We fly magnetic surveys over remote country, and hired manned aircraft now cost us more than the data is worth. We want our own long-range unmanned aeroplane with fixed wings, 20 a year.

1. Carry 80 kg of survey kit, reached from above, with a level deck of at least 0.9 x 0.35 m for the instruments. It includes two lead batteries (197 x 165 x 170 mm, 14.5 kg each) and draws 100 W at 28 V.
2. Keep the kit as far from the engine as the aircraft allows. The pilot's camera needs a clear view ahead and down.
3. Stay up for 20 hours at 120 km/h on petrol, so 2,400 km.
4. Weigh no more than 300 kg at take-off. Aim for 115 kg empty.
5. At 300 kg, stand 3.8 g and 190 km/h, and a landing at 1.3 m/s of sink. A landing at 2 m/s must leave no lasting set.
6. Take off, land and steer on its own wheels, from grass and gravel strips.
7. Pass a hangar door 9 m wide and 2.1 m high. Taken apart by two people with hand tools, it must fit a trailer 5.6 m long and 1.9 m wide inside.
8. Work from -10 to 40 °C, in sun and light rain. Petrol vapour must not reach the electrics.
9. One failed control actuator must not take away all control about any axis.
10. Cost no more than 45,000 euros each, without engine, flight electronics and survey kit. Tooling must pay for itself at 20 a year.
11. The maker is a sheet-metal, joinery and plastics shop. It cannot laminate glass or carbon, and its trimming router takes pieces up to about 2.4 m long.

# The design

**What the load and the hours ask**

At 3.8 g the wings lift 300 x 9.81 x 3.8 = 11.2 kN. At 190 km/h the air presses with 1.7 kPa. Twenty hours ask for low drag, so span comes first. At 120 km/h and 250 kg mean mass, induced drag is W²/(0.8π·q·b²): 54 N at 8.1 m of span, but 98 N at 6 m. I take 8.1 m, which leaves room at the hangar door.

**Engine behind, instruments ahead**

An engine in the nose would sit beside the kit and block the camera. I put it at the tail, driving a pusher propeller, about 3.1 m behind the middle of the payload. The 80 kg ahead also balance the engine's 19 kg behind.

Twin booms would carry the tail past the propeller, but they add two long pieces to unbolt for the trailer. One fuselage with a V-tail ahead of the propeller needs only two tail panels, set at 32°. A ventral fin with a nylon shoe touches the ground at about 9° nose-up, before the propeller would at about 11.5°.

The price is a narrow balance band, estimated at y 2080 to 2200 mm from the nose. With the present engine, the 80 kg must have their middle between y 1290 and 1480, and the aircraft never flies with an empty bay.

**A wing that comes off**

A one-piece wing doesn't fit the trailer. Each half carries a tongue of 7075 aluminium, 20 mm thick and 92 mm deep, which slides between two 6 mm plates in the fuselage. Two 20 mm steel pins, 150 mm apart, take the bending. An M8 bolt through a rear tongue takes the drag.

About 5.0 kN of net lift acts 1.5 m outside the tongue's weakest section, where a pocket begins. That is 7.5 kN·m on 21,600 mm³, or 350 MPa, against a yield of about 480.

The spar is a folded 1.2 mm channel of 7075 with two bought carbon strips in each flange. It tapers with the wing and is bonded to both skins.

**Skins without laminating**

A plain aluminium skin of 0.35 mm, 335 mm wide between spar and rear web, buckles at 3.6 x 70,000 x (0.35/335)², well under 1 MPa. So the wing skins are sandwiches: 0.25 mm aluminium, rigid foam (5 mm above, 3 mm below) and a 0.1 mm inner face. I estimate 115 MPa in the upper one at 3.8 g and buckling near 200, still to be tested. All of it is laser-cut sheet, rolled or bent over forms.

The tail uses formed ASA over foam and a thin ABS face, on carbon square tube. Fuselage shells are formed ABS, 2 mm thick, split at y 2225 to suit the router. Winglets, fairings and scoops are printed nylon, since 20 sets a year don't pay for moulds.

**The fuselage's bones**

ABS is too soft to carry a tail and an engine. Two welded trusses of 6061 square tube do that, 333 mm deep between the middles of their 20 x 1.5 mm longerons. At 3.8 g the 860 N of engine, propeller and mounts, 1.67 m behind the tank frame, puts 2.2 kN in each longeron, about 20 MPa. The tail's full load, 1,706 x 0.85 x 1.04 x cos 32° = 1.3 kN at 1.1 m, adds about 19, and softened welds yield near 110. Beside the cooling ducts, behind the last diagonal, the bonded shell helps the longerons. A four-stroke 20 kg heavier would raise the 860 N by 20 x 9.81 x 3.8 = 746 N and its stress to about 36 MPa, so trusses, shell and engine mounts must be checked again for it.

Laser-cut birch frames hold trusses, shells and decks in line. They need no tools beyond a jig.

**Wheels for rough ground**

One main tyre a side would carry about 135 kg at rest, close to its rating of 160 kg before any landing. I fit two a side, on a single arch of 18 mm 7075 plate. Telescopic legs would add seals and bearings on both sides. The arch bolts through saddles to box beams inside the belly, and comes off from below.

The nose fork trails behind its steering axis and works a small oil and gas strut inside the steering tube. With the balance at its forward limit the nose wheel bears 2.94 kN x 292/1895 = 453 N. At a friction of 0.7 and 166 mm of trail, scrubbing it round takes 53 N·m. The steering servo gives about 29 N·m rated and 58 at peak through its linkage, so it may turn a standing wheel in short bursts, but the friction is a guess and the margin under a tenth. That must be measured, and the tiller lengthened if it fails. Rolling, it needs less.

**Twelve surfaces, twelve servos**

Each wing has two flaps and two ailerons, and each tail panel two ruddervators, all with their own servos. One failure leaves a working neighbour.

With a hinge-moment coefficient of 0.25, an aileron needs 1,706 x 0.57 x 0.162² x 0.25 = 6.4 N·m at 190 km/h. The bought 6 N·m servo gives 7.1 at the linkage's worst angle. A single aileron of double length would need about 13. The inner ruddervator needs 4.9 of 5.5 N·m, the outer 3.7 of 5.0.

The hinge line runs parallel to the wing's trailing edge, so all eight wing surfaces share one section and one forming tool.

**Engine, propeller and air**

The engine is a bought 550 cc flat four of 37 kW with a 1,200 W generator. At its rated 7,500 rpm a 900 mm propeller would run its tips at 353 m/s, faster than sound. A pitch of 850 mm should hold it to about 5,400 rpm, or 254 m/s. I estimate 780 N of thrust standing and 400 N at 190 km/h. The propeller is routed from glued beech.

A duct in each side, under a scoop, feeds a folded baffle round each bank. Long running on the ground needs a fan.

**Petrol and wires in one hull**

Two moulded 42 litre tanks lie ahead of and behind the balance point. The rear one empties first, which moves the balance forward by about 31 x 380/250 = 47 mm, out of a band of 120. An aluminium barrier behind the bay's bulkhead, with rubber seals round the cables, is to keep vapour from the batteries. Drain holes air each bay at its lowest.

Cables run aft in fixed places between truss and shell, and cross the firewall in brass glands. Each wing, the inner and the outer ruddervators, the steering and the throttle have their own fuse and data line. Hoses go from the tanks through a one-litre header tank and a pump to the carburettors.

**Assembly and service**

The skeleton is bonded in a jig, then the nose leg goes in and the shells close round it. Main gear, fin and engine follow. Decks, batteries, tanks and instruments drop in from above. Wings and tail panels are built aside and slid in, and their root connectors mate on the way.

Dome, front spine panel and tank hatch unscrew, which opens the way to the wing pins. Each surface servo comes out on its own round hatch. Before any of the survey kit is lifted out, a stand goes under the tail, or the aircraft tips back.

**Check against the brief**

Four changes below are still missing from the model that follows, and all hold up its release: the four-stroke engine, a balance of batteries and kit to suit it, electrics behind the barrier that vapour can't reach, and ground steering that outlasts a failed servo.

- Kit: missed with both lead batteries aboard. They stand at y 460 and 662, so even with the other 51 kg at the deck's rear edge the middle lies at (29 x 561 + 51 x 1,482)/80 = 1,148, ahead of the limit of 1,290. As drawn, a kit of 80 kg must do without them, or be lighter. If the four-stroke below adds 20 kg, they can stay: the limits for the kit's middle then move forward by about 20 x 2,330/80 = 583 mm, to y 707 and 897, and with the other 51 kg spread evenly about the deck's middle at y 976 it lies at (29 x 561 + 51 x 976)/80 = 826. With a lighter engine, the batteries must move aft to suit. The deck itself is 1,012 x 400 mm, for 900 x 350 asked, under a lift-off dome, and its supply is fused at 10 A, for 100/28 = 3.6 A.
- Distance and view: met, with 2.8 m from the deck's rear edge to the engine, and the camera under the chin.
- Endurance: missed by estimate. A glide ratio of 13 and a propeller efficiency of 0.7 ask for 9 kW. At 0.5 kg/kWh, 62 kg of petrol lasts about 14 hours, or 1,650 km. The engine must give way to a four-stroke that adds 20 kg at most and, at the 9.7 kW which that mass asks for, burns no more than 62/(9.7 x 20) = 0.32 kg/kWh. Those 20 kg would move the balance aft by about 20 x 2,330/300 = 155 mm, out of a band of 120, so engine, batteries and kit must be balanced together. Nothing is left over for climb, generator or reserve, so drag or fuel burn must come down further still, and both must be measured before release.
- Empty mass: missed. I estimate 138 kg against 115, the price of working without laminates, and up to 158 with the four-stroke. Does the buyer accept that, or may an outside shop laminate the large parts?
- Take-off mass: to be weighed. I estimate 138 + 80 + 62 = 280 kg, but 300 with a four-stroke 20 kg heavier, which leaves nothing for a wrong guess. A third tank with 31 kg of fuel would break the limit.
- 3.8 g: the tongue holds on paper; the whole wing is to be proof-loaded.
- 190 km/h: to be tested, once flutter is worked out; the control surfaces have no balance weights.
- Landings: to be drop-tested.
- Grass and gravel: to be tested.
- Hangar: met, 8.1 m wide for a door of 9, and 1.84 m high for 2.1.
- Trailer: to be tried. The fuselage fits, 5.0 m long and 1.58 m over the tyres, but packing the wings beside it and rigging by two people are unproven.
- Heat, rain and vapour: to be tested. Vapour is missed behind the barrier, where pump, GPS antenna, altimeter, stop switch, beacon and the root connectors of wings and tail share the hull's air with the tanks. They must be sealed against it, or moved.
- Failed actuator: met by layout in the air, where three of four ailerons and three of four ruddervators still work; to be flown. Missed when taxiing: the nose wheel has one servo, and both brakes share one cylinder. Each side needs its own, to steer by, and a failed steering servo must let the nose wheel swing freely.
- Cost: not costed, nor is the tooling weighed against 20 a year; both are due before release. Laser-cut plywood, shared surface skins and printed fairings serve it.
- Shop limits: met. No glass or carbon is laminated in-house, and the longest shell is 2.22 m, for a router of 2.4.

design.py (build123d, millimetres) builds the pieces and their assembly, and ends with product, the parts list, where each made piece names the folder of its shop programs. Part 1 of 7:

FILE: design.py
"""X runs to port, y aft from the nose tip, z up from the ground."""
import math
from bisect import bisect
from collections import defaultdict
from contextlib import contextmanager
from functools import cache
from itertools import accumulate, pairwise
from typing import NamedTuple

from build123d import *


# Rated loads: 300 kg at 3.8 g in flight, 190 km/h, and a landing at 1.3 m/s of sink (2 m/s without lasting set)
# It balances from y 2080 to 2200, so it never flies with an empty bay. The rated 80 kg stand in place of the 38 kg that are drawn, with their
# middle from y 1290 to 1480; the tanks lie about the balance point
# It stands on its wheels with the shelf and instruments out. The survey batteries are charged in place; before they are lifted out, a tail
# stand goes into the socket in the boom's belly, and bears 320 N with the bay empty
HULL_WALL, DOME_WALL, SPINE_WALL, SKIN_WALL, PRINT_WALL = 2, 1.85, 1, 1, 1.2
WEB_PLY, THIN_PLY, PLY, THICK_PLY = 3, 4, 6, 9  # birch plywood of webs, ribs and frames
BOND = 0.1  # glue line
CLEAR = {3: 3.4, 4: 4.5, 5: 5.5, 6: 6.6, 8: 9}  # clearance holes
PITCH = {3: 0.5, 4: 0.7, 5: 0.8, 6: 1, 8: 1.25, 10: 1.5, 12: 1.75, 32: 1.5}

# Fuselage lines: y, half width, half width of the flat belly, keel, crown, widest line, fullness above and below it
HULL = [(0.3, 8, 0, 749, 756, 753, 2, 2), (4, 26, 0, 738, 764, 753, 2, 2), (50, 88, 0, 685, 803, 753, 2, 2.1),
        (110, 128, 0, 630, 851, 755, 2, 2.2), (200, 168, 10, 586, 927, 761, 2, 2.3), (310, 200, 30, 561, 1022, 773, 2, 2.4),
        (450, 228, 60, 546, 1126, 792, 2, 2.5), (600, 246, 90, 540, 1198, 814, 2.1, 2.6), (780, 255, 115, 540, 1230, 837, 2.2, 2.7),
        (1000, 258, 135, 544, 1216, 860, 2.3, 2.8), (1270, 258, 152, 560, 1173, 878, 2.5, 2.9), (1500, 258, 165, 587, 1143, 890, 2.8, 3),
        (1750, 258, 172, 617, 1126, 897, 3, 3), (1920, 258, 175, 638, 1122, 900, 3.1, 3), (2170, 258, 175, 648, 1122, 900, 3.1, 3),
        (2500, 258, 175, 648, 1122, 900, 3.1, 3)]
HALF_WIDTH, _, BELLY, CROWN = HULL[-1][1:5]
HULL_POINTS, HULL_STEP = 32, 2.6  # of the loft: points up a side, and the step of y ** 0.6 between sections
SHELL_JOINT = 2225  # the router's table is too short for a whole side
SPINE_JOINT, HATCH_JOINT, HULL_END = 2450, 2890, 4260  # the tank hatch lies between the first two
HATCH_WALL, HATCH_SIDE_SCREWS = 0.6, (2600, 2750)
TAPES, TAPE = (1805, 2065, 3480), (25, 0.2)
SPINE_EDGE = 990  # the spine panels come down to here
LIP, SEAM_GAP = 25, 0.6  # dome and spine lap over the sides: forming gives no crisp recess
DOME_TOP, SPINE_TOP = -BOND - DOME_WALL, -BOND - SPINE_WALL  # as depths under the fuselage's lines
DOME_SEAM = [(180, 985), (350, 930), (620, 890), (920, 896), (1130, 940), (1290, SPINE_EDGE + 10)]  # y, z
DOME_BACK = (1150, 268, 325)  # its rear edge from above: centre, half width and half length of an ellipse
DUCT = (3850, 890, 66, 112)  # cooling duct in each side: start, height, half the height of its floor, depth at the firewall
DUCT_CORNER, DUCT_FLARE, DUCT_EDGE = 54, 5, 12  # radius at its floor, slope of its sides, radius at the skin
VALLEY = (3950, 190, 40)  # hollow between the tail roots: start, radius, depth at the firewall
TONGUE_NOTCH = (2190, 884, 10.5)  # y, z, corner radius; under the wing's fairing
DOME_SCREWS, ARCH_SCREWS, STRAP_SCREWS = (2, 5, 8, 11, 14), (-120, 0, 120), (-110, 110)
SPINE_SCREWS, SPINE_SCREW_Z = (1390, 1550, 1710, 1870, 2020, 2145, 2330, 2420), SPINE_EDGE + 17
SPINE_EAR = (SPINE_SCREWS[5], 10, 14)  # on the fore shells, it lifts this screw over the wing's fairing: y, half length, height
STRAP = (160, 25, 3)  # under the joints of dome and spine panels: half width, half length, thickness
PROBE_Z, PROBE_D, PROBE_ENDS = 880, 16, (-265, 20, 350)  # tip, front and rear end of its boom
CAMERA_Y, CAMERA_D, LAMP_D, LAMP_SEAT = 165, 96, 32, (0.2, 3.1)  # the seats of bezel and nut lie so far under the skin
WHIPS = ((-45, 1675, 170), (58, 1665, 90))  # x, y, height
GPS_Y, VALVES_Y, STOP_Y, BEACON_Y, ALTIMETER = 2630, (2490, 2845), 3522, 3653, (-50, 3200)
BROACH_NUT = (6.4, 1.4, 8.7, 2)  # M4, pressed in from inside: shank and its length, body and its height
STUD_D = 10  # of all that is screwed through the skin
SCOOP, SCOOP_SECTION, SCOOP_X = (4005, 4340), (90, 80), 250  # mouth and end; half axes of its section across and upright, and their middle
SCOOP_TAPERS, SCOOP_WALL, SCOOP_FLANGE = (4100, 4240), 1.5, 96  # it closes in across from here, and upright from here; half the height over its flanges
BELLY_HATCHES, BELLY_HATCH = (2930, 3770), (133, 152, 109, 60, 1.2)  # to the fuel pump and the tail bay: hole; ring outside, inside, screws; gauge
BRAKE_HOSE, HOSE_HOLE, DRAIN_D = (185, 2372), 8, 10  # x, y through the belly; holes for its grommet, and in the belly hatches
HOSE_RUN = (196, 663)  # x, z of the brake hoses along the belly
DRAINS = ((60, 690), (60, 1510), (150, 1510), (60, 2260), (60, 2790))  # x, y: they drain and air each bay at its lowest
STAND_SOCKET, STAND_PEG, STAND_SCREWS = (40, 24, 28), (12, 18), (13, 16, 15)  # block; hole for the tail stand's peg; x, z, depth


class Panel(NamedTuple):
    """A wing or tail panel in its own frame: X along the hinge line, Y aft of it, Z up from the chord."""
    length: float
    nose: tuple  # Y of the leading edge at root and tip
    tail: tuple  # Y of the trailing edge
    flanks: tuple  # upper and lower side, in chords: rise of the nose, place of the shoulder, start of the flat, slope of the flat
    shroud: float  # the skins end this far ahead of the hinge line
    ribs: tuple
    moving: tuple  # bays that hold a control surface
    servo: float  # Y of the servos' shafts
    pushrod: float  # between the balls
    wall: float  # of the fixed skins
    rib: float  # thickness of the ribs
    liners: tuple = ()  # under the upper and the lower skin: foam core, inner face, and the share of the nose's curve at which they begin
    lap: tuple = ()  # the strip inside the leading edge: the shares of the curves above and below that it covers, and its thickness


# At 3.8 g the wing's upper sandwich carries 115 MPa and buckles at 200; at -1.5 g the lower carries 45 and buckles at 85. The tail's carries
# 7 MPa at a lift coefficient of 0.85 and 190 km/h, and buckles at 13 or more
WING = Panel(3370, (-628, -410), (162, 162), ((0.066, 0.2, 0.6, 12), (0.04, 0.09, 0.3, 4)), 10,
             (2, 240, 818, 1396, 1974, 2552, 3130, 3368), (1, 2, 4, 5), -170, 180, 0.25, THIN_PLY, ((5, 0.1, 0.25), (3, 0.1, 0.3)), (1 / 12, 2 / 12, 0.4))
TAIL = Panel(1251, (-320, -190), (165, 102), ((0.036, 0.08, 0.32, 5.5),) * 2, 8, (2, 92, 625, 1249), (1, 2), -73, 83, 0.7, THIN_PLY,
             ((4, 0.3, 0.3),) * 2, (0.25, 0.25, 0.7))
FIN = Panel(315, (-392, -225), (0, 0), ((0.024, 0.1, 0.45, 3.5),) * 2, 0, (3, 312), (), 0, 0, SKIN_WALL, PLY)
WING_ROOT, WING_SWEEP, DIHEDRAL, INCIDENCE = (300, 2558, 909), 2.1, 1.05, 1.5
TAIL_ROOT, TAIL_DIHEDRAL, TAIL_FAIRING = (200, 4040, 1084), 32, 60  # where the hinge line leaves the spine; the fairing's length
FLAP_BAYS, FLAP_SET = (1, 2), 10
HINGE_D, HINGE_WALL, HINGE_BUSH = 6, 0.5, (8, 8, 12, 1)  # tube; bush: outside, length, flange, its thickness
END_PLAY, STRIP_GAP, SKIN_BOND = 0.8, 0.4, 0.08  # the play lets a control surface grow by 60 K
NOSE_RIB_SET = 9  # the ribs end behind the strip inside the leading edge
RIBLET_T, RIBLETS = 10, {0: 2, 3: 5, 6: 2}  # foam in the fixed trailing edge, and how many in each bay

WINGLET_RUN, WINGLET_BEND, WINGLET_CANT = 50, 230, 61  # straight run, radius and angle of the bend
WINGLET = [(0, -410, 162, 1), (90, -400, 162, 1), (180, -372, 164, 1), (270, -316, 175, 1), (370, -225, 195, 1), (470, -118, 220, 1),
           (555, -20, 243, 0.95), (570, 0, 242, 0.45)]  # way along it, leading edge, trailing edge, thickness
WINGLET_WALLS = {"nose": 1.7, "tail": 1.7, "tip": 1.4}
WINGLET_SPLIT = (-90, 460)  # Y and way along it: three prints fit the printer
WING_FAIRING = [(-0.5, -628, 162, 1), (-25, -634, 190, 0.98), (-50, -648, 290, 0.92), (-80, -670, 460, 0.84)]  # X, leading edge, trailing edge, thickness
WING_FAIRING_SPLITS = (1850, 2250, 2550, 2900)
TAIL_FAIRING_ROWS = [(-0.5, -320, 165, 1), (-35, -328, 167, 1.06), (-70, -350, 169, 1.22), (-115, -400, 172, 1.5)]
TAIL_FAIRING_SPLIT, TAIL_FAIRING_END = -105, -89  # Y; X at which it is cut off before it runs out to a feather edge
FAIRING_WALL = 2.2
TAIL_TIP = [(0, -190, 102, 1), (50, -185, 99, 1), (95, -179, 97, 0.95), (110, -170, 96, 0.75), (116, -158, 95, 0.35)]
FIN_TOP, FIN_SHOE = 4255, [(0, -225, 0, 1), (18, -212, 0, 0.97), (32, -190, 0, 0.9), (40, -150, 0, 0.7)]
FIN_BOLTS, FIN_SPAR, FIN_PAD = (-300, -170), -120, 70  # Y; width of the pad

# Wing spar and joint
SPAR_ROOT, SPAR_RISE, SPAR_LENGTH = (291, 2194, 942), 0.9, 3366  # the web's rear face
SPAR_T, SPAR_BEND, SPAR_FLANGE = 1.2, 5, 32
SPAR_EDGES = {1: (63.7, 42.2, 0), -1: (56.85, 42.4, 2)}  # upper and lower flange: from the axis at root and tip, and how far it is opened to lie on the skin
SPAR_CAPS, SPAR_CAP = (2000, 1400), (25, 3)  # two carbon strips inside each flange, on a glass scrim against corrosion: lengths; width, thickness
DOUBLER = (630, 1.2)
SPAR_BOLT = (8, 16, 6)
SPAR_HOLES = (2120, 2260, 2400, 2700, 2840, 2980, 3250)
TONGUE_T, TONGUE_DEPTH, TONGUE_LAP, TONGUE_IN, TONGUE_NOSE = 20, (92, 48), 600, 278, 52
TONGUE_BOLTS = [(30, -16), (30, 16), (65, -16), (65, 16), (470, 0), (505, 0), (540, 0), (575, 0)]
TONGUE_POCKETS = [((-218, 17), (-126, 29), 7), ((-64, 30), (590, 17), 3)]  # each end along the spar with its half height; the web that is left
WING_PIN_D, WING_PIN_PLAY, WING_PIN_HEAD, WING_PINS = 20, 0.06, (24, 8), (-246, -96)  # head: across flats, height; along the spar
PIN_SLOT, PIN_WASHER, PIN_BORE = 1, (30, 13, 6), (10, 22)  # the tongue's inner hole is so much longer than wide; the pin is hollow so far from its head
DRAG_Y, DRAG_Z, DRAG_HOLE, DRAG_SLEEVE = 2514.5, 925, 34, 14  # where the drag tongue lies on its post; hole in the shell; sleeve in the post
DRAG_TONGUE, DRAG_ENDS, DRAG_BOLTS, DRAG_TIE = (30, 6), (206, 450), (345, 430), (16, 8)  # height and thickness; x
WING_LOOM = (2330, 938)  # y, z of the loom's way through the root
TAIL_SPAR, TAIL_SOCKET, TAIL_SPARS = 25.4, 30, (-140, -45)  # square tubes; Y of the main spar and the stub
TAIL_SPAR_WALL, TAIL_STUB_WALL, TAIL_SOCKET_WALL = 2.54, 1.6, 2.5  # the spars are carbon tube; the full air load bends the main one to 300 MPa
TAIL_SOCKET_BORE = (TAIL_SPAR + 0.3, 1)  # broached to a sliding fit, which the cross bolt pinches shut: square, corner radius
OUTER_SPAR, OUTER_SPAR_WALL, OUTER_SPAR_LAP = 20, 1, 80  # bonded into the end of the tail's main spar
TAIL_SPAR_IN, TAIL_SOCKET_IN, TAIL_BOLT = 235, 245, -25  # X from the root rib
TAIL_LOOM, PLUG_D = -86, 16

# Servo bays and linkages
HATCH_D, HATCH_FRAME = 104, (128, 92, 2.5)
SERVO_RIB = (56, -36)  # stands on the hatch frame and takes the servo's torque into both skins: x, front edge
HATCH_SCREWS = [(x, y) for x in (-18, 18) for y in (-35, 35)]
HORN_ENDS, HORN_EYE = (12, 62), (20, 32)  # aft of the hinge; the eye also out from the skin
HORN_BLADE, HORN_SCREWS = (19, 9), ((19, 10.5), (48, 6.8))  # how deep each end reaches into the surface; aft and deep
HORN_SLOT = (53.4, 5.2, 1.6)  # in the lower skin: length, width, corner radius


class Servo(NamedTuple):
    """A servo with its arm and its angle joints to DIN 71802."""
    name: str
    case: tuple  # back, front, width, thickness
    screw: int
    screws: tuple
    square: float
    play: float  # of the arm on that square; its screw clamps it
    arm: float
    lever: float  # thickness of the arm
    thread: int  # of the joints and the pushrod
    joint: tuple  # ball, its height, length of the stud, length of the socket and of its thread
    rating: tuple  # N m rated and peak, degrees a second


SERVO = Servo("Servo", (-38, 24, 44, 26), 3, tuple((x, y) for x in (-30, 16) for y in (-15, 15)), 7, 0.04, 45, 5, 5, (8, 9, 10.2, 22, 10), (6, 12, 150))
STEERING_SERVO = Servo("Steering servo", (-80, 30, 64, 36), 5, tuple((x, y) for x in (-60, 10) for y in (-22, 22)), 12, 0.15, 50, 8, 8, (13, 13, 16.5, 30, 14),
                       (20, 40, 120))
SERVO_NOSE, LEVER_T, LINK_EFFICIENCY = 2, SERVO.lever, 0.95

# Wheels: 4 inch tyres on split rims
TYRE_D, TYRE_WALL, TYRE_BEAD = 265, 7, 13
MAIN_WHEEL, NOSE_WHEEL = (108, 76), (88, 55)  # width of the tyre, and of the rim between its flanges
AXLE_Z = TYRE_D / 2
BEAD_D, RIM_FLANGE = 100, (122, 3)  # a 4 inch rim; flange: diameter, thickness
RIM_DISH, HUB_D, HUB_HALF, HUB_BORE = 95, 54, 21.5, 36
SPOKE_W, RIM_BOLT_R, WINDOW_R, VALVE_Z = 14, 35.5, 5.5, 9
BEARING = (20, 42, 12, 27)  # 6004: bore, outside, width, outside of the inner ring
BEARING_SEAT = 41.98  # N7
AXLE_D, SPACER_D, SPACER_BORE, CAP_T = 19.98, 26, 20.1, 4
DISC = (150, 56, 4, 42.5)  # hardened brake disc, whose ring warms by 410 K in a rejected take-off: outside, hole, thickness, length of its carrier
DISC_PLAY = 0.4  # on its spigot: the hole is laser-cut, and the disc then hardened
CARRIER = (4, 52, 46, 89, 7)  # thickness of its foot; barrel outside and inside; diameter and thickness of its head
CARRIER_ACCESS = 13  # holes in its head, for a socket on the rim's nuts
CALIPER, CALIPER_JAW = (74, 36, 48), 6  # aft of the axle, length, height; what lies beyond the disc
CALIPER_BOLTS, CALIPER_LUG = [(21, -16), (21, 16)], (14, 6)  # aft of the axle and above it; the lug's front edge and thickness

# Main gear
MAIN_Y, TWIN = 2372, 82  # axles; from the leg to each wheel
LEAF_T, LEAF_FLAT, LEAF_R, LEAF_Z, LEAF_TOE = 18, 215, 440, 600, 100  # half the flat middle, radius and height of the middle fibre, end of the foot
LEAF_WIDTHS = [(0, 85), (LEAF_FLAT, 85), (620, 44), (820, 31)]  # half widths along it
LEAF_SLOT = [(45, 28), (LEAF_FLAT, 28), (480, 13)]
LEG_X, MAIN_AXLE = LEAF_FLAT + LEAF_R, 2 * (TWIN + HUB_HALF) - 0.5
SADDLE_X, SADDLE_W, SADDLE_ENDS = 150, 16, (-220, 150)
SADDLE_WASHER = (21, 8.4, 4)  # DIN 7349; they stand in holes in the belly, so that the bolts clamp metal only
KEEL_Z = BELLY + HULL_WALL + 1.5 * BOND
SADDLE_Z = LEAF_Z + LEAF_T / 2
SADDLE_H = KEEL_Z - SADDLE_WASHER[2] - SADDLE_Z
SADDLE_BOLTS, SADDLE_HOLES, CLAMP = (-87, -14, 14, 87), (-115, -62, -38, 38, 62, 115), (210, 15)
NUT_BAR_T = 12  # tapped, in the gear beam, so that the spring comes off from below

# Nose gear
STRUT_Y, NOSE_AXLE_Y = 311, 477
SLEEVE_D, SLEEVE_WALL, SLEEVE_ENDS = 40, 4, (352, 772)
SLEEVE_RING, RING_SET, LUG_T = (46, 38), 1, 10  # diameter, length; above the sleeve's foot; the brace's lug
STEERING_D, STEERING_WALL, STEERING_BUSH = 30, 2.5, (34, 26, 42, 2)  # bush: outside, length, flange, its thickness
COLLAR_D, COLLAR_H, COLLAR_Z, STEERING_TOP = 42, 64, 282, 792
PIVOT, OLEO_FOOT, OLEO_TOP = (240, 235), (309.5, 214), (STRUT_Y, 440)  # y, z
# The oleo holds 6 cm3 of oil under its orifice and 7.4 cm3 of nitrogen at 51 bar above it: 1300 N extended, about 6000 N at 240 bar closed
OLEO, OLEO_PIN, OLEO_PIN_HOLE = (22, 124, 12, 21), (8, 22), 7.97  # body, its length, rod, stroke
OLEO_BORE, OLEO_CHAMBER, OLEO_ORIFICE = 18, (15, 39), (17, 1.5, 6, 0.06)  # for the gas: diameter, length; seat, hole, thickness, press
OLEO_PISTON, OLEO_GROOVE, OLEO_RING = (17.94, 16), (14.7, 2.7, 3), (14, 2)  # groove: bottom, width, under the crown; O-ring: bore, cord
OLEO_GLAND, GLAND_PINS = (20, 1, 10, 4, 12.05), (8.5, 2, 2.5)  # thread, pitch, length, flange, bore; for the spanner: radius, diameter, depth
OLEO_THREAD, OLEO_STUD, OLEO_STUD_TAP = (12, 18.9, 15.5, 17), (6, 16), 10  # length, core, its depth, end of the lead-in; at each end of the rod
OLEO_VALVE, OLEO_PORT = (6, 10, 7), (6.5, 6, 19)  # thread, length, its top under the pin; way in, and where its thread begins and ends
OLEO_END = (14, 7.5, 24)  # the rod's eye: square, below and above its pin
OLEO_EYE = (16, 10, 12, 7.5)  # on the body: diameter, width, and from its pin to the body and to its top
OLEO_HEAD = (24, 9, 26, 10.2)  # clevis in the steering tube: diameter, below and above the pin, slot. At 6000 N the pin bears with 90 MPa
OLEO_SEAT, PLUG_WELD = (24.8, 6.6, 12), 8  # ring that the clevis bears on, plug-welded through two holes in the tube
FORK_SWING, FORK_GAP, FORK_T, FORK_ARM_T, CHEEK_GAP, LUG_GAP = 16, 108, 5, 12, 49.8, 14.8
PIVOT_BOSS, PIVOT_BUSH, FORK_PLAY = 22, (14, 12, 20, 1), 0.2  # bush: outside, length, flange, its thickness; play on each side
PIVOT_SCREW, OLEO_SCREW = (12, 60, 10, 16, 18, 8), (8, 25, 6, 11, 13, 5.5)  # ISO 7379: shoulder, thread and head, each with its length
CROWN_AT, CROWN_SIZE = (262, 182), 40
FORK_SLOPE = math.degrees(math.atan2(AXLE_Z - CROWN_AT[1], NOSE_AXLE_Y - CROWN_AT[0]))
FORK_LENGTH = math.dist(CROWN_AT, (NOSE_AXLE_Y, AXLE_Z))
FORK_HOLES = [(85, 21), (125, 19), (162, 15)]
BRACE_FOOT, BRACE_TOP_Y, BRACE_D, ROD_END_REACH = (352, 372), 572, 12, 26
STRUT_CLAMPS, STRUT_CLAMP = (630, 712), (76, 24, 16, 29)  # heights; width, axis to back, thickness, half the bolt spacing
CLAMP_EARS = (26, 40, 32, 3)  # width, reach, place of the pinch screw, slit
BRACE_BOLTS, BRACE_EYE = [(-16, -11), (-16, 11)], 17
PAD_T, PAD_BED, PAD_SIZE, PAD_BOLTS = 6, 0.3, (40, 50), (24, 13)  # an angle inside the belly, on a bed of glue: legs, length; up and along
BRACE_KEEL_TENONS = {"nose": (572, 592), "fore bay": (562, 582)}
TILLER, TILLER_T, TILLER_HUB, TILLER_STOP, STEERING_ROD = 80, 12, 30, 33, 116  # its back meets the nose frame at that angle
STEERING_SHIM = (42, 30.1, 1)  # picked or stacked at assembly for 0.1 of end play

# Engine: 550 cc flat four; its frame has the origin on the crankshaft at the mounting face
THRUST_Z, SHIELD_T, ISOLATOR, MOUNT_T = 920, 0.4, (40, 30, 2), 6  # isolator: diameter, height, plates
ENGINE_Y = HULL_END + SHIELD_T + ISOLATOR[1] + MOUNT_T
ISOLATORS, ISOLATOR_STUD = [(x, z) for x in (-85, 85) for z in (-85, 85)], 13
ENGINE_BOLTS = [(x, z) for x in (-36, 36) for z in (-36, 36)]
CYLINDER_ROWS, CYLINDER_STAGGER, CASE_HALF, CYLINDER_END = (125, 237), 8, 58, 188
FINS, BARREL_FINS, HEAD_X = (104, 102, 26, 2.5), range(70, 152, 9), 154  # length, height, corner radius, thickness; x of each, and of the head's face
HEAD_FINS, HEAD_BOLTS = (-45, -36, -27, -18, 18, 27, 36, 45), [(y, z) for y in (-30, 30) for z in (-31, 31)]
PLUG, PLUG_CAP, PLUG_SLANT = (11, 22), (18, 26, 13, 85), 34  # what stands out of the head; the cap's socket and its leg, each diameter and length
PORT_X, THROTTLE_Z, STACK_TOP, EXHAUST_END = 80, 90, 240, -198  # each cylinder has its carburettor above and its exhaust below
CARB_H, CARB_BARBS = 80, [(14, -27, 74), (14, 27, 74)]  # the ends of its fuel inlet, and of the outlet to the next
# A baffle on each bank holds the air of its duct in the fins. What passes over and under the front cylinder is turned into the rear one
# by the lips behind it. Each duct gives 0.45 kg/s at 120 km/h, which the 14 kW of its bank warm by 31 K
BAFFLE, BAFFLE_T, BAFFLE_BEND = (104, 194, 63), 1, 2  # inside: x of its open side and of its web, half its height
BAFFLE_WEB, BAFFLE_WINDOW, BAFFLE_BOSS_X = (-50, 162), (-38, 150, 98, 20), 128  # y from the front cylinder; ends, height, corner radius
BAFFLE_TABS = {"vane": (-56, 52, 60), "flare": (-56, 25, 42), "lip": (168, 90, 30)}  # y where each begins to bend, angle, length
BAFFLE_RELIEF = 8  # the tabs keep this far from the long bends
FLANGE_Y, SPIGOT_D, PROP_PCD = 372, 25, 75  # six M8 on a 75 circle
PROP_BOLTS = [(PROP_PCD / 2 * math.cos(k * math.pi / 3), PROP_PCD / 2 * math.sin(k * math.pi / 3)) for k in range(6)]
PROP_T, PROP_PITCH, PROP_SET, CRUSH_PLATE = 50, 850, 5, (98, 5)  # hub thickness, pitch, angle in which it stands; plate: diameter, thickness
PROP = [(0, 112, 60, 0), (40, 98, 59, 0.12), (85, 76, 44, 0.56), (135, 82, 26, 0.8), (200, 88, 17, 0.86), (280, 80, 11, 1), (360, 64, 7.5, 1),
        (420, 48, 5, 1), (450, 34, 3.5, 1)]  # radius, chord, thickness, share of the twist
THROTTLE_BRACKET = (66, 30, 3, 68)  # angle: legs, wall, length
THROTTLE_BOLTS, THROTTLE_SERVO_Y = [(-28, 95), (28, 95)], 42
COUPLING = (22, 12, 5, 0.2)  # Oldham disc between servo and throttle shaft: diameter, length, depth of its slots, play at each end

CARRY_T, CARRY_GAP, CARRY_SIZE = 6, TONGUE_T + 0.2, (225, 868, 986)  # plates: half width, lower and upper edge
CARRY_Y = SPAR_ROOT[1] + TONGUE_T / 2
CARRY_BOLTS, CARRY_DOWELS, CARRY_DOWEL = [(x, 877) for x in (-190, -70, 70, 190)], [(-130, 880), (130, 880)], (8, 32)
FRAMES = {"nose": (335, THICK_PLY), "fore bay": (620, THICK_PLY), "aft bay": (1040, PLY), "bulkhead": (1490, PLY),
          "main": (CARRY_Y + CARRY_GAP / 2 + CARRY_T, THICK_PLY), "tank": (2820, PLY), "boom": (3342, PLY),
          "fore tail": (TAIL_ROOT[1] + TAIL_SPARS[0] - TAIL_SOCKET / 2 - BOND - PLY, PLY),
          "tail tie": (TAIL_ROOT[1] + TAIL_SPARS[0] + TAIL_SOCKET / 2 + BOND, THIN_PLY),
          "aft tail": (TAIL_ROOT[1] + TAIL_SPARS[1] + TAIL_SOCKET / 2 + BOND, PLY), "firewall": (HULL_END - THICK_PLY, THICK_PLY)}
KEEL_X, FLOOR_Z, SHELF_Z, KEEL_TENON = 110, 600, 820, (660, 760)
SHELF_ENDS, SHELF_HALF, RAIL, PAYLOAD_Y = (470, 1482), 200, 18, 1350
SHELF_SCREWS = [(x, y) for x in (-122, 122) for y in (520, 960, 1450)]
LONGERON, STRUT, TRUSS_X, TRUSS_DEPTH = (20, 1.5), (15, 1), 221.5, 333  # square tubes of the trusses with their walls; middle of the longerons
DIAGONALS, TOE, VENT_D = {"Long": 305, "Middle": 258, "Short": 231, "Steep": 80}, 4, 3  # run between the longerons; room for each weld; lets the hot air out
TRUSS_FOOT, FOOT_BOLTS, TIE_SET = (186, 234, -12.5, 39.5, 4), [(197, 0), (197, 27)], 23  # x, z from the longeron, thickness; the nose tie's z on it
CROSS_BRACE = (510, 458, 16, 1)  # in the boom's top and bottom: length, width, arms, thickness
GEAR_BEAM, GEAR_BEAM_ENDS = (40, 35, 3), (2100, 2832)  # box: width, height, wall. A rated landing bends it to 145 MPa, and it bears on the frames with 11
CLEAT, CLEAT_BOLTS = (50, 40, 3, 33), ((22, 40), (16, 32))  # angle: legs on frame and beam, wall, length; from its corner along each leg
BEARER_X = SADDLE_X - GEAR_BEAM[0] / 2 - BOND / 2 - PLY / 2
BEARER_HOLES = [(1545, 640, 50), (1615, 644, 44), (1680, 648, 38), (1740, 652, 30)]  # y, z, diameter
LANE = (238, 831, 10)  # eight places for cables between each truss and its wall: the first x and z, and the pitch
LANE_CABLES = {1: {0: 5, 1: 4, 2: 5, 3: 6, 4: 4, 6: 5, 7: 5}, -1: {0: 9, 1: 4, 2: 5, 3: 6, 4: 8, 6: 5, 7: 5}}  # port, starboard: diameter in each place
BARRIER, BARRIER_T = [(100, 608), (100, 712), (209, 712), (209, 1046), (70, 1046), (70, 1117)], 0.3  # shuts the tank bay off behind the bulkhead: x, z
AERIAL_WAY, SEAL_T, SEAL_LAP = ((-60, -30, 0, 30, 60), 790, 4), 3, 8  # five cables through it: each x, z, diameter; rubber seals round the cables
FIREWALL_GLANDS, FUEL_UNION = [(150, 740, 5), (-160, 760, 8), (-128, 740, 9), (-125, 1045, 5)], (105, 775)  # x, z, cable
GLAND_THREAD, GLAND_FLATS, GLAND = {5: 12, 8: 16, 9: 16}, {12: 15, 16: 19}, (15, 1.5, 20, 3)  # by cable; by thread; length of thread, pitch, height, nut
BAY_SOCKETS, SOCKET_FLANGE = ((-92, 1072), (92, 1072)), (30, 2, 23)  # square, thickness, spacing of the screws
TANK, TANK_R, TANK_WALL, TANKS_Y, TANK_FLOOR = (410, 540, 205), 32, 2.2, (1890, 2520), THIN_PLY  # 42 litres each
TANK_BEAD = (25, 7, 400)  # stiffens top and bottom: radius, depth, length
TANK_PORTS, TANK_STRAP_X, WEBBING = ((-125, 215), (125, 215)), 70, (25, 1.2)
TANK_Z, STEERING_SERVO_X = KEEL_Z + GEAR_BEAM[1] + TANK_FLOOR, 100
LONGERON_Z = {-1: TANK_Z + BOND + LONGERON[0] / 2, 1: TANK_Z + BOND + LONGERON[0] / 2 + TRUSS_DEPTH}  # lower and upper
BIG_BATTERY, SMALL_BATTERY, POST_X, POST_H, FUSE = (165, 197, 170), (151, 65, 94), 60, 8, (20, 12)  # fuse: square, height
BATTERIES = [("Survey", BIG_BATTERY, 460), ("Survey", BIG_BATTERY, 662), ("Flight", SMALL_BATTERY, 798), ("Starter", SMALL_BATTERY, 868)]  # with its y
TRAY, TRAY_Z = (103, 908, 1482), FLOOR_Z + PLY  # half width and ends; it lifts out with the avionics on it
TRAY_SCREWS = [(x, y) for x in (-95, 95) for y in (940, 1205, 1465)]
TEE_NUT = (5.5, 5.5, 15, 1)  # M4: barrel and its length, flange and its thickness
BIG_TEE_NUT = (10, 8, 22, 1.5)  # M8
BOARD, BOARD_Y, BOARD_STANDOFF = (170, 140, 2.4), 1146, 10
BOARD_HOLES = [(x, y) for x in (-79, 79) for y in (-64, 64)]
PUMP_AT, HEADER_AT, IGNITION_AT = (70, 715), (-115, 732), (0, 740)  # x, z on the tank frame and on the engine's side of the firewall
HEADER, IGNITION, IGNITION_EARS = (120, 80, 110), (110, 70, 36), (62, 3)  # ears: place of the screws, thickness
PUMP_FOOT, PUMP_SCREWS = 4, (-30, 30)

# Bought boxes: size, and x, y on the tray or shelf
AVIONICS = {"Starter contactor": ((60, 46, 52), [(-50, 940)]), "Battery switch": ((90, 46, 50), [(40, 940)]), "Regulator": ((150, 100, 55), [(0, 1020)]),
            "Autopilot": ((120, 76, 40), [(0, 1260)]), "Data radio": ((80, 100, 28), [(-52, 1400)]), "Brake unit": ((70, 110, 60), [(55, 1400)])}
INSTRUMENTS = {"Logger": ((178, 88, 70), [(-20, 760)]), "Receiver": ((44, 150, 105), [(x, 1150) for x in (0, 46, 92, 138)]),
               "Switch box": ((92, 110, 88), [(-98, 1190)]), "Magnetometer processor": ((180, 130, 118), [(62, 1345)])}
SHELF_WINDOW = (-40, 985, 170, 90)
SHELF_VENTS = {"Logger": (130, 64), "Receiver": (164, 100), "Switch box": (66, 62), "Magnetometer processor": (130, 100)}  # under the boxes

# Fittings on the skin: diameter and height; antennas: length, width and height
WHIP_FOOT, FUEL_VALVE, STOP_SWITCH, BEACON = (24, 30), (22, 18), (24, 22), (20, 14)
GPS_PUCK, ALTIMETER_PUCK, BOX_PUCK = (150, 70, 22), (110, 60, 12), (60, 46, 16)
WASHERS = {"Lock washer M8": 2.5, "Large washer M5": 1.2, "Large washer M6": 1.6}  # thickness
PLAIN_WASHERS = {6: (12, 6.4, 1.6), 8: (16, 8.4, 1.6), 10: (20, 10.5, 2)}  # ISO 7089
FLAP_RANGE, AILERON_RANGE, RUDDERVATOR_RANGE, STEERING_RANGE, THROTTLE_RANGE = (0, 30), (-20, 15), (-25, 25), (-30, 30), (0, 80)
SURFACE_NAMES = {WING: {1: "inner flap", 2: "outer flap", 4: "inner aileron", 5: "outer aileron"}, TAIL: {1: "inner ruddervator", 2: "outer ruddervator"}}
FAIRING_ZONES = ("front", "middle", "rear")

# Sockets on the power board, from its middle
BRANCHES = {"starboard wing": (-56, 43), "inner tail": (-33.6, 43), "steering": (-11.2, 43), "throttle": (11.2, 43), "outer tail": (33.6, 43), "port wing": (56, 43)}
FEEDS = {"payload": (-56, -15), "radio": (-33.6, -15), "brake": (-11.2, -15), "camera": (11.2, -15), "lights": (33.6, -15), "autopilot": (56, -15)}
BOARD_PLUGS = BRANCHES | FEEDS | {"bus": (0, 64), "battery": (-60, -58), "regulator": (-40, -58), "standby": (-20, -62), "coil": (-4, -62), "key": (18, -62),
                                  "engine": (46, -62)}
SOCKET_PEGS = (8, -3.2)  # of a branch's Mega-Fit socket, from its middle
BEND = 4  # radius of a cable's bends, in diameters


UP = (Align.CENTER, Align.CENTER, Align.MIN)
DOWN = (Align.CENTER, Align.CENTER, Align.MAX)


def sin(degrees):
    return math.sin(math.radians(degrees))


def cos(degrees):
    return math.cos(math.radians(degrees))


def tan(degrees):
    return math.tan(math.radians(degrees))


def between(ends, share):
    return ends[0] + (ends[1] - ends[0]) * share


def block(x, y, z):
    """A box between two values on each axis."""
    return Solid.make_box(x[1] - x[0], y[1] - y[0], z[1] - z[0], Plane((x[0], y[0], z[0])))


def rod(start, end, d):
    """A cylinder between two points."""
    start, end = Vector(start), Vector(end)
    return Solid.make_cylinder(d / 2, (end - start).length, Plane(start, z_dir=end - start))


def curve(points):
    return Edge.make_spline(points, parameters=list(range(len(points))))


def closed(*runs):
    """A wire through the runs in turn: a list of points is a spline, a single point a corner."""
    ends = [(run[0], run[-1]) if isinstance(run, list) else (run, run) for run in runs]
    edges = []
    for run, (_, last), (first, _) in zip(runs, ends, ends[1:] + ends[:1]):
        if isinstance(run, list):
            edges.append(curve(run))
        if (Vector(last) - Vector(first)).length > 1e-6:
            edges.append(Edge.make_line(last, first))
    return Wire(edges)


def blend(keys, rows, key):
    """The row at key, on curves that pass through all rows and never overshoot them."""
    k = min(max(bisect(keys, key) - 1, 0), len(keys) - 2)
    h = keys[k + 1] - keys[k]
    t = min((key - keys[k]) / h, 1)

    def rate(i, column):
        i = min(max(i, 0), len(keys) - 2)
        return (rows[i + 1][column] - rows[i][column]) / (keys[i + 1] - keys[i])

    def slope(i, column):
        p, q = rate(i - 1, column), rate(i, column)
        return 2 * p * q / (p + q) if p * q > 0 else 0

    return [(1 + 2 * t) * (1 - t) ** 2 * a + t * (1 - t) ** 2 * h * slope(k, c) + t * t * (3 - 2 * t) * b + t * t * (t - 1) * h * slope(k + 1, c)
            for c, (a, b) in enumerate(zip(rows[k], rows[k + 1]))]


def other_hand(part):
    """The starboard piece to a port one."""
    with BuildPart() as mirrored:
        mirror(part, about=Plane.XZ)
    return mirrored.part


@cache
def hull_row(y):
    return blend([math.sqrt(row[0]) for row in HULL], [row[1:] for row in HULL], math.sqrt(max(y, 0.01)))


def hull_level(x, y, z):
    """1 on the fuselage's surface, less inside."""
    half, flat, keel, crown, mid, above, below = hull_row(y)
    if z >= mid:
        return ((abs(x) / half) ** above + ((z - mid) / (crown - mid)) ** above) ** (1 / above)
    return ((max(abs(x) - flat, 0) / (half - flat)) ** below + ((mid - z) / (mid - keel)) ** below) ** (1 / below)


def hull_normal(point, e=0.01):
    x, y, z = point
    return Vector(hull_level(x + e, y, z) - hull_level(x - e, y, z), hull_level(x, y + e, z) - hull_level(x, y - e, z),
                  hull_level(x, y, z + e) - hull_level(x, y, z - e)).normalized()


def hull_point(inside, way):
    """Where a line from a point inside meets the surface."""
    inside, way, near, far = Vector(inside), Vector(way).normalized(), 0, 800
    for _ in range(32):
        half = (near + far) / 2
        near, far = (half, far) if hull_level(*(inside + way * half)) < 1 else (near, half)
    return inside + way * near


def hull_seat(inside, way, depth=0):
    """A place on the surface, or depth under it, with z outward."""
    point = hull_point(inside, way)
    normal = hull_normal(point)
    return Plane(point - normal * depth, z_dir=normal, x_dir=Vector(0, 1, 0) - normal * normal.Y).location


@cache
def hull_outline(y, count=HULL_POINTS):
    """Even steps round the section at y, from the keel up the port side and back, each with its normal."""
    half, flat, keel, crown, mid, above, below = hull_row(y)
    turns = [45 - 45 * cos(k * 180 / 300) for k in range(301)]
    fine = [(0, keel)] * (flat > 0) + [(flat + (half - flat) * sin(t) ** (2 / below), mid - (mid - keel) * cos(t) ** (2 / below)) for t in turns]
    fine += [(half * cos(t) ** (2 / above), mid + (crown - mid) * sin(t) ** (2 / above)) for t in turns[1:]]
    run = [0, *accumulate(math.dist(a, b) for a, b in pairwise(fine))]
    side = [Vector(0, y, keel)]
    for k in range(1, count):
        i = bisect(run, s := run[-1] * k / count) - 1
        x, z = (between(ends, (s - run[i]) / (run[i + 1] - run[i])) for ends in zip(fine[i], fine[i + 1]))
        side.append(Vector(x, y, z))
    points = [*side, Vector(0, y, crown), *(Vector(-p.X, y, p.Z) for p in side[:0:-1])]
    return [(p, hull_normal(p)) for p in points]


def hull_wire(y, depth, part, square=False):
    """The port "side" or the "top" of the section, depth under the surface, closed by a chord."""
    outline = hull_outline(y)
    first, last = (-2, HULL_POINTS + 2) if part == "side" else (11, 2 * HULL_POINTS - 11)
    points = [p - n * depth for p, n in (outline[k] for k in range(first, last + 1))]
    if square:
        points = [Vector(p.X, points[0].Y, p.Z) for p in points]
    return closed(points)


@cache
def fore_body(depth, part, start, end):
    """The curved front of the fuselage between two stations, depth under its surface."""
    count = round((end ** 0.6 - start ** 0.6) / HULL_STEP)
    stations = [between((start ** 0.6, end ** 0.6), k / count) ** (1 / 0.6) for k in range(count + 1)]
    return Solid.make_loft([hull_wire(y, depth, part, square=y in (stations[0], stations[-1])) for y in stations])


def box_section(y, depth, part="whole"):
    """The section of the parallel body as lines and arcs, depth under the surface: "whole", or its "side" or "top" closed by a chord."""
    outline, count = hull_outline(HULL_END, 2 * HULL_POINTS), 2 * HULL_POINTS
    first, last = {"whole": (-count, count), "side": (-2, count + 2), "top": (22, 2 * count - 22)}[part]
    points = [Vector(0, y - HULL_END, 0) + p - n * depth for p, n in (outline[k] for k in range(first, last + 1))]
    edges = [Edge.make_line(a, c) if (b - a).cross(c - a).length < 0.3 else Edge.make_three_point_arc(a, b, c)
             for a, b, c in zip(points[::2], points[1::2], points[2::2])]
    return Face(Wire(edges if part == "whole" else [*edges, Edge.make_line(points[-1], points[0])]))


def duct_section(y, depth):
    """The port duct at a station, depth under its surface, in x and z. Its floor is a ramp that points at the cylinders."""
    (start, z, half, deep), reach = DUCT, 200
    floor, half = HALF_WIDTH - deep * (y - start) / (HULL_END - start) - depth, half + depth * tan(45 - DUCT_FLARE / 2)
    rim = half + reach * tan(DUCT_FLARE)
    with BuildSketch() as section:
        Polygon((floor, z - half), (floor + reach, z - rim), (floor + reach, z + rim), (floor, z + half), align=None)
        fillet(section.vertices().group_by(Axis.X)[0], DUCT_CORNER + depth)
    return section.face()


@cache
def duct_body(depth):
    start, _, _, deep = DUCT
    ahead = start - 60
    return Solid.extrude(Plane.XZ.offset(-ahead) * duct_section(ahead, depth), Vector(-deep, HULL_END - start, 0) * 1.4)


@cache
def aft_body(depth, part, start):
    """The parallel rear of the fuselage with its ducts and valley, depth under its surface; it runs past the firewall."""
    y, radius, deep = VALLEY
    valley, end = [Vector(0, y, CROWN + radius), Vector(0, HULL_END, CROWN + radius - deep)], HULL_END + 40
    hollow = duct_body(depth) if part == "side" else rod(between(valley, -0.3), between(valley, 1.3), 2 * (radius + depth))
    with BuildPart() as body:
        extrude(box_section(start, depth, part), amount=end - start, dir=(0, 1, 0))
        add(hollow, mode=Mode.SUBTRACT)
        if part == "side":
            rim = [e for e in body.edges() if DUCT[0] - 20 < e.center().Y < end - 1 and abs(e.center().Z - DUCT[1]) < 1.5 * DUCT[2]]
            fillet([e for e in rim if hull_level(*e.center()) > 0.98 and hollow.distance_to(e.center()) < 0.01], DUCT_EDGE - depth)
    return body.part


@cache
def seam_line(rise):
    """The dome's lower edge as points (y, z), rise above it, up to where it meets the spine's edge."""
    line = Edge.make_spline([Vector(*p) for p in DOME_SEAM])
    point = lambda t: line.position_at(t) + line.tangent_at(t).rotate(Axis.Z, 90) * rise
    near, far = 0.5, 1
    for _ in range(30):
        half = (near + far) / 2
        near, far = (half, far) if point(half).Y < SPINE_EDGE + rise else (near, half)
    return [(p.X, p.Y) for p in (point(near * k / 16) for k in range(16))] + [(point(near).X, SPINE_EDGE + rise)]


@cache
def below_seam(rise):
    """All that lies under the seam of dome and spine, with the seam raised by rise."""
    line = [Vector(-300, y, z) for y, z in seam_line(rise)]
    corners = (HULL_END + 99, SPINE_EDGE + rise), (HULL_END + 99, 400), (-99, 400), (-99, line[0].Z)
    return Solid.extrude(Face(closed(line, *(Vector(-300, y, z) for y, z in corners))), (600, 0, 0))


@cache
def dome_plan(grow):
    """All that lies ahead of the dome's rear edge, seen from above."""
    y, across, along = DOME_BACK
    with BuildPart() as region:
        with BuildSketch(Plane.XY.offset(700)):
            with BuildLine():
                arc = EllipticalCenterArc((0, y), across + grow, along + grow, start_angle=0, arc_size=180)
                Polyline(arc @ 1, (-across - grow, 0), (across + grow, 0), arc @ 0)
            make_face()
        extrude(amount=700)
    return region.part


def fore_side(depth):
    return fore_body(depth, "side", HULL[0][0], SHELL_JOINT + 380 + 3 * depth)


def aft_side(depth):
    return aft_body(depth, "side", SHELL_JOINT - 40 - 3 * depth)


def spine_ear():
    """What a fore shell keeps above its lap."""
    (y, half, rise), top = SPINE_EAR, SPINE_EDGE + LIP
    steps = [(half, top + rise), (half + rise, top), (half + 2 * rise, top), (half + 2 * rise, top - LIP)]
    with BuildPart() as ear:
        with BuildSketch(Plane.YZ) as outline:
            Polygon(*((y - u, z) for u, z in steps), *((y + u, z) for u, z in steps[::-1]), align=None)
            fillet(outline.vertices().group_by(Axis.Y)[1].sort_by(Axis.X)[1:3], TONGUE_NOTCH[2])
        extrude(amount=300, dir=(1, 0, 0))
    return ear.part


def side_shell(body, start, end, *ears):
    """A port side shell, from the middle plane up to the top of the lap."""
    with BuildPart() as shell:
        add([below_seam(LIP) & block((0, 300), (start, end), (500, 1100)), *ears])
        add(body(0), mode=Mode.INTERSECT)
        add(body(HULL_WALL), mode=Mode.SUBTRACT)
    return shell.part


def drilled(part, holes):
    """The piece with its holes, each a place on the surface and a diameter."""
    with BuildPart() as piece:
        add(part)
        add([rod(spot(place, 0, 0, -reach), spot(place, 0, 0, reach), d) for place, d, reach in holes], mode=Mode.SUBTRACT)
    return piece.part


@cache
def fore_shell():
    with BuildPart() as shell:
        add(side_shell(fore_side, -9, SHELL_JOINT, spine_ear()))
        with BuildSketch(Plane.YZ.offset(200)), Locations(TONGUE_NOTCH[:2]):
            RectangleRounded(100, 200, TONGUE_NOTCH[2], align=Align.MIN)
        extrude(amount=100, mode=Mode.SUBTRACT)
    return drilled(shell.part, fore_shell_holes(1))


@cache
def aft_shell():
    return drilled(side_shell(aft_side, SHELL_JOINT + 2 * BOND, HULL_END), aft_shell_holes(1))


@cache
def make_port_fore_shell():
    return fore_shell()


@cache
def make_starboard_fore_shell():
    with BuildPart() as shell:
        mirror(fore_shell(), about=Plane.YZ)
    return drilled(shell.part, brace_holes())


@cache
def make_port_aft_shell():
    return aft_shell()


@cache
def make_starboard_aft_shell():
    with BuildPart() as shell:
        mirror(aft_shell(), about=Plane.YZ)
    return drilled(shell.part, altimeter_holes())


def dome_body(depth):
    return fore_body(depth, "top", 140 - depth, 1700 + depth)


def spine_body(depth):
    return fore_body(depth, "top", 1000 - depth, SPINE_JOINT + 280 + depth)


@cache
def make_dome():
    with BuildPart() as dome:
        add(dome_plan(-SEAM_GAP) - below_seam(0))
        add(dome_body(DOME_TOP), mode=Mode.INTERSECT)
        add(dome_body(-BOND), mode=Mode.SUBTRACT)
    return drilled(dome.part, dome_holes())


@cache
def make_fore_spine():
    with BuildPart() as spine:
        add(block((-270, 270), (DOME_BACK[0], SPINE_JOINT - SEAM_GAP), (SPINE_EDGE, 1250)) - dome_plan(0))
        add(spine_body(SPINE_TOP), mode=Mode.INTERSECT)
        add(spine_body(-BOND), mode=Mode.SUBTRACT)
    return drilled(spine.part, fore_spine_holes())


def aft_top(depth):
    return aft_body(depth, "top", HATCH_JOINT - 40 - 3 * depth)


def spine_band(start, end, outer, inner, half=270):
    """A length of the parallel body's top, between two depths under its lines."""
    with BuildPart() as band:
        add(block((-half, half), (start, end), (SPINE_EDGE, 1200)))
        for depth, mode in ((outer, Mode.INTERSECT), (inner, Mode.SUBTRACT)):
            extrude(box_section(start - 20 - depth, depth, "top"), amount=end - start + 40, dir=(0, 1, 0), mode=mode)
    return band.part


@cache
def make_tank_hatch():
    """Comes off for the rear tank. It is metal, since it carries the fuelling valve and the vent."""
    return drilled(spine_band(SPINE_JOINT, HATCH_JOINT - SEAM_GAP, -BOND - HATCH_WALL, -BOND), tank_hatch_holes())


@cache
def make_tape(y):
    width, thickness = TAPE
    if y > HULL[-3][0]:
        return spine_band(-width / 2, width / 2, SPINE_TOP - BOND - thickness, SPINE_TOP - BOND)
    with BuildPart() as tape:
        add(block((-270, 270), (y - width / 2, y + width / 2), (SPINE_EDGE, 1200)))
        add(spine_body(SPINE_TOP - BOND - thickness), mode=Mode.INTERSECT)
        add(spine_body(SPINE_TOP - BOND), mode=Mode.SUBTRACT)
    return tape.part

@cache
def make_aft_spine():
    with BuildPart() as spine:
        add(block((-270, 270), (HATCH_JOINT, HULL_END), (SPINE_EDGE, 1200)))
        add(aft_top(SPINE_TOP), mode=Mode.INTERSECT)
        add(aft_top(-BOND), mode=Mode.SUBTRACT)
    return drilled(spine.part, aft_spine_holes())


def dome_screws(hand):
    return [hull_seat((0, *seam_line(LIP / 2)[k]), (hand, 0, 0)) for k in DOME_SCREWS]


def arch_screws():
    y, across, along = DOME_BACK
    return [hull_seat((x, y + (along - LIP / 2) * math.sqrt(1 - (x / (across - LIP / 2)) ** 2), 900), (0, 0, 1)) for x in ARCH_SCREWS]


def spine_screws(hand, stations=SPINE_SCREWS):
    return [hull_seat((0, y, SPINE_SCREW_Z + SPINE_EAR[2] * (y == SPINE_EAR[0])), (hand, 0, 0)) for y in stations]


def side_nuts(hand, aft=False):
    """The places of the spine's and the tank hatch's screws on a fore or an aft shell."""
    return spine_screws(hand, [y for y in SPINE_SCREWS + HATCH_SIDE_SCREWS if (y > SHELL_JOINT) == aft])


def strap_screws(joint=SPINE_JOINT):
    return [hull_seat((x, joint - LIP / 2, 900), (0, 0, 1)) for x in STRAP_SCREWS]


def tank_hatch_screws():
    return spine_screws(1, HATCH_SIDE_SCREWS) + spine_screws(-1, HATCH_SIDE_SCREWS) + strap_screws(HATCH_JOINT)


def on_spine(x, y):
    return hull_seat((x, y, 900), (0, 0, 1), -BOND - HATCH_WALL if SPINE_JOINT < y < HATCH_JOINT else SPINE_TOP)


def on_belly(x, y):
    return hull_seat((x, y, 700), (0, 0, -1))


def facing(point, direction):
    """A place with its z along a direction."""
    return Plane(point, z_dir=direction).location


def lamp_place():
    return hull_seat((0, 100, 740), (0, -1, -0.7))


def probe_place():
    return facing(hull_point((0, 300, PROBE_Z), (0, -1, 0)), (0, -1, 0))


def brace_place():
    """The brace's bracket: z down out of the belly, x to port."""
    seat = on_belly(0, BRACE_TOP_Y)
    return Plane(seat.position, x_dir=(1, 0, 0), z_dir=way(seat, 0, 0, 1)).location


def cover_holes(places):
    return [(place, CLEAR[4], 7) for place in places]


def nut_holes(places):
    return [(place, BROACH_NUT[0], 7) for place in places]


def drain_holes(hand, aft=False):
    return [(on_belly(hand * x, y), DRAIN_D, 6) for x, y in DRAINS if (y > SHELL_JOINT) == aft]


def stand_y():
    return FRAMES["boom"][0] - STAND_SOCKET[1] / 2


def fore_shell_holes(hand):
    """Those on the middle line are half in each shell."""
    return [*nut_holes(dome_screws(hand) + side_nuts(hand)), *drain_holes(hand),
            (probe_place(), PROBE_D + BOND, 18), (lamp_place(), LAMP_D + BOND, 9), (on_belly(0, CAMERA_Y), CAMERA_D + BOND, 22),
            (facing(on_belly(0, STRUT_Y).position, (0, 0, -1)), SLEEVE_RING[0] + 2, 12)]


def brace_holes():
    return [(brace_place() * Pos(*p), CLEAR[5], 6) for p in BRACE_BOLTS]


def aft_shell_holes(hand):
    across = [((DRAG_Y - DRAG_TONGUE[1] / 2, DRAG_Z), DRAG_HOLE), (WING_LOOM, 22)]
    down = [*(((SADDLE_X, MAIN_Y + y), SADDLE_WASHER[0] + 2) for y in SADDLE_BOLTS), (BRAKE_HOSE, HOSE_HOLE), *(((0, FIN_TOP + y), CLEAR[6]) for y in FIN_BOLTS),
            *(((0, y), BELLY_HATCH[0]) for y in BELLY_HATCHES), ((0, stand_y()), STAND_PEG[0] + 1)]
    return [*nut_holes(side_nuts(hand, aft=True)), *drain_holes(hand, aft=True),
            *((facing(hull_point((0, *p), (hand, 0, 0)), (hand, 0, 0)), d, 7) for p, d in across),
            *((facing((hand * x, y, BELLY), (0, 0, -1)), d, 6) for (x, y), d in down)]


def altimeter_holes():
    return [(on_belly(*ALTIMETER), STUD_D + 0.5, 6)]


def dome_holes():
    return cover_holes(dome_screws(1) + dome_screws(-1) + arch_screws())


def fore_spine_holes():
    screws = spine_screws(1) + spine_screws(-1) + strap_screws()
    return cover_holes(screws) + [(on_spine(x, y), STUD_D + 0.5, 6) for x, y, _ in WHIPS]


def tank_hatch_holes():
    return cover_holes(tank_hatch_screws()) + [(on_spine(0, y), STUD_D + 0.5, 6) for y in (GPS_Y, *VALVES_Y)]


def aft_spine_holes():
    holes = [(on_spine(0, y), STUD_D + 0.5, 6) for y in (STOP_Y, BEACON_Y)]
    for hand in (1, -1):
        for y, d in (*((y, 44) for y in TAIL_SPARS), (TAIL_LOOM - 6, 16)):
            point, out = spot(TAIL_AT, -TAIL_FAIRING, y, 0), way(TAIL_AT, 1, 0, 0)
            holes.append((facing((hand * point.X, point.Y, point.Z), (hand * out.X, 0, out.Z)), d, 22))
    return holes


@cache
def make_spine_strap():
    """Bonded under the panel behind a joint."""
    across, along, thickness = STRAP
    return drilled(spine_band(SPINE_JOINT - along, SPINE_JOINT + along, -BOND / 2, thickness, across), nut_holes(strap_screws()))


@cache
def make_arch_strap():
    """Bonded under the front spine panel."""
    across, along, thickness = STRAP
    with BuildPart() as strap:
        add((dome_plan(along / 2) - dome_plan(-along)) & block((-across, across), (DOME_BACK[0], SPINE_JOINT), (1000, 1200)))
        add(spine_body(-BOND / 2), mode=Mode.INTERSECT)
        add(spine_body(thickness), mode=Mode.SUBTRACT)
    return drilled(strap.part, nut_holes(arch_screws()))


def scoop_body(depth):
    """The scoop, depth under its surface: straight from the mouth, then closing in towards the engine."""
    (start, end), wires = SCOOP, []
    start, end = start - depth, end - depth
    for k in range(25):
        y = between((start, end), sin(88 * k / 24))
        across, upright = ((half - depth) * math.sqrt(1 - (max(y - taper, 0) / (end - taper)) ** 2) for half, taper in zip(SCOOP_SECTION, SCOOP_TAPERS))
        wires.append(closed([Vector(SCOOP_X + across * cos(turn), y, DUCT[1] + upright * sin(turn)) for turn in range(-105, 106, 15)]))
    return Solid.make_loft(wires)


@cache
def make_port_scoop():
    """A hood over the cooling duct. Its tail runs on past the firewall, and turns the air in onto the cylinders."""
    start, z = SCOOP[0], DUCT[1]
    side = lambda depth: Solid.extrude(box_section(start - 20 + depth, depth, "side"), (0, 400, 0))
    with BuildPart() as scoop:
        add(scoop_body(0))
        add(side(-PRINT_WALL - BOND) & block((200, 300), (start, HULL_END), (z - SCOOP_FLANGE, z + SCOOP_FLANGE)))
        add(scoop_body(SCOOP_WALL), mode=Mode.SUBTRACT)
        add(side(-BOND), mode=Mode.SUBTRACT)
    return scoop.part


WING_AT = Pos(WING_ROOT) * Rot(0, 0, -WING_SWEEP) * Rot(0, -DIHEDRAL, 0) * Rot(-INCIDENCE, 0, 0)
SPAR_AT = Pos(SPAR_ROOT) * Rot(0, -SPAR_RISE, 0)
TAIL_AT = Pos(TAIL_ROOT) * Rot(0, -TAIL_DIHEDRAL, 0) * Pos(TAIL_FAIRING, 0, 0)
FIN_AT = Pos(0, FIN_TOP, BELLY - BOND) * Rot(0, 90, 0)


def spot(place, *point):
    """A point given in the frame of a place."""
    return (place * Pos(*point)).position


def way(place, *direction):
    return spot(place, *direction) - place.position


def edges_at(panel, x):
    return between(panel.nose, x / panel.length), between(panel.tail, x / panel.length)
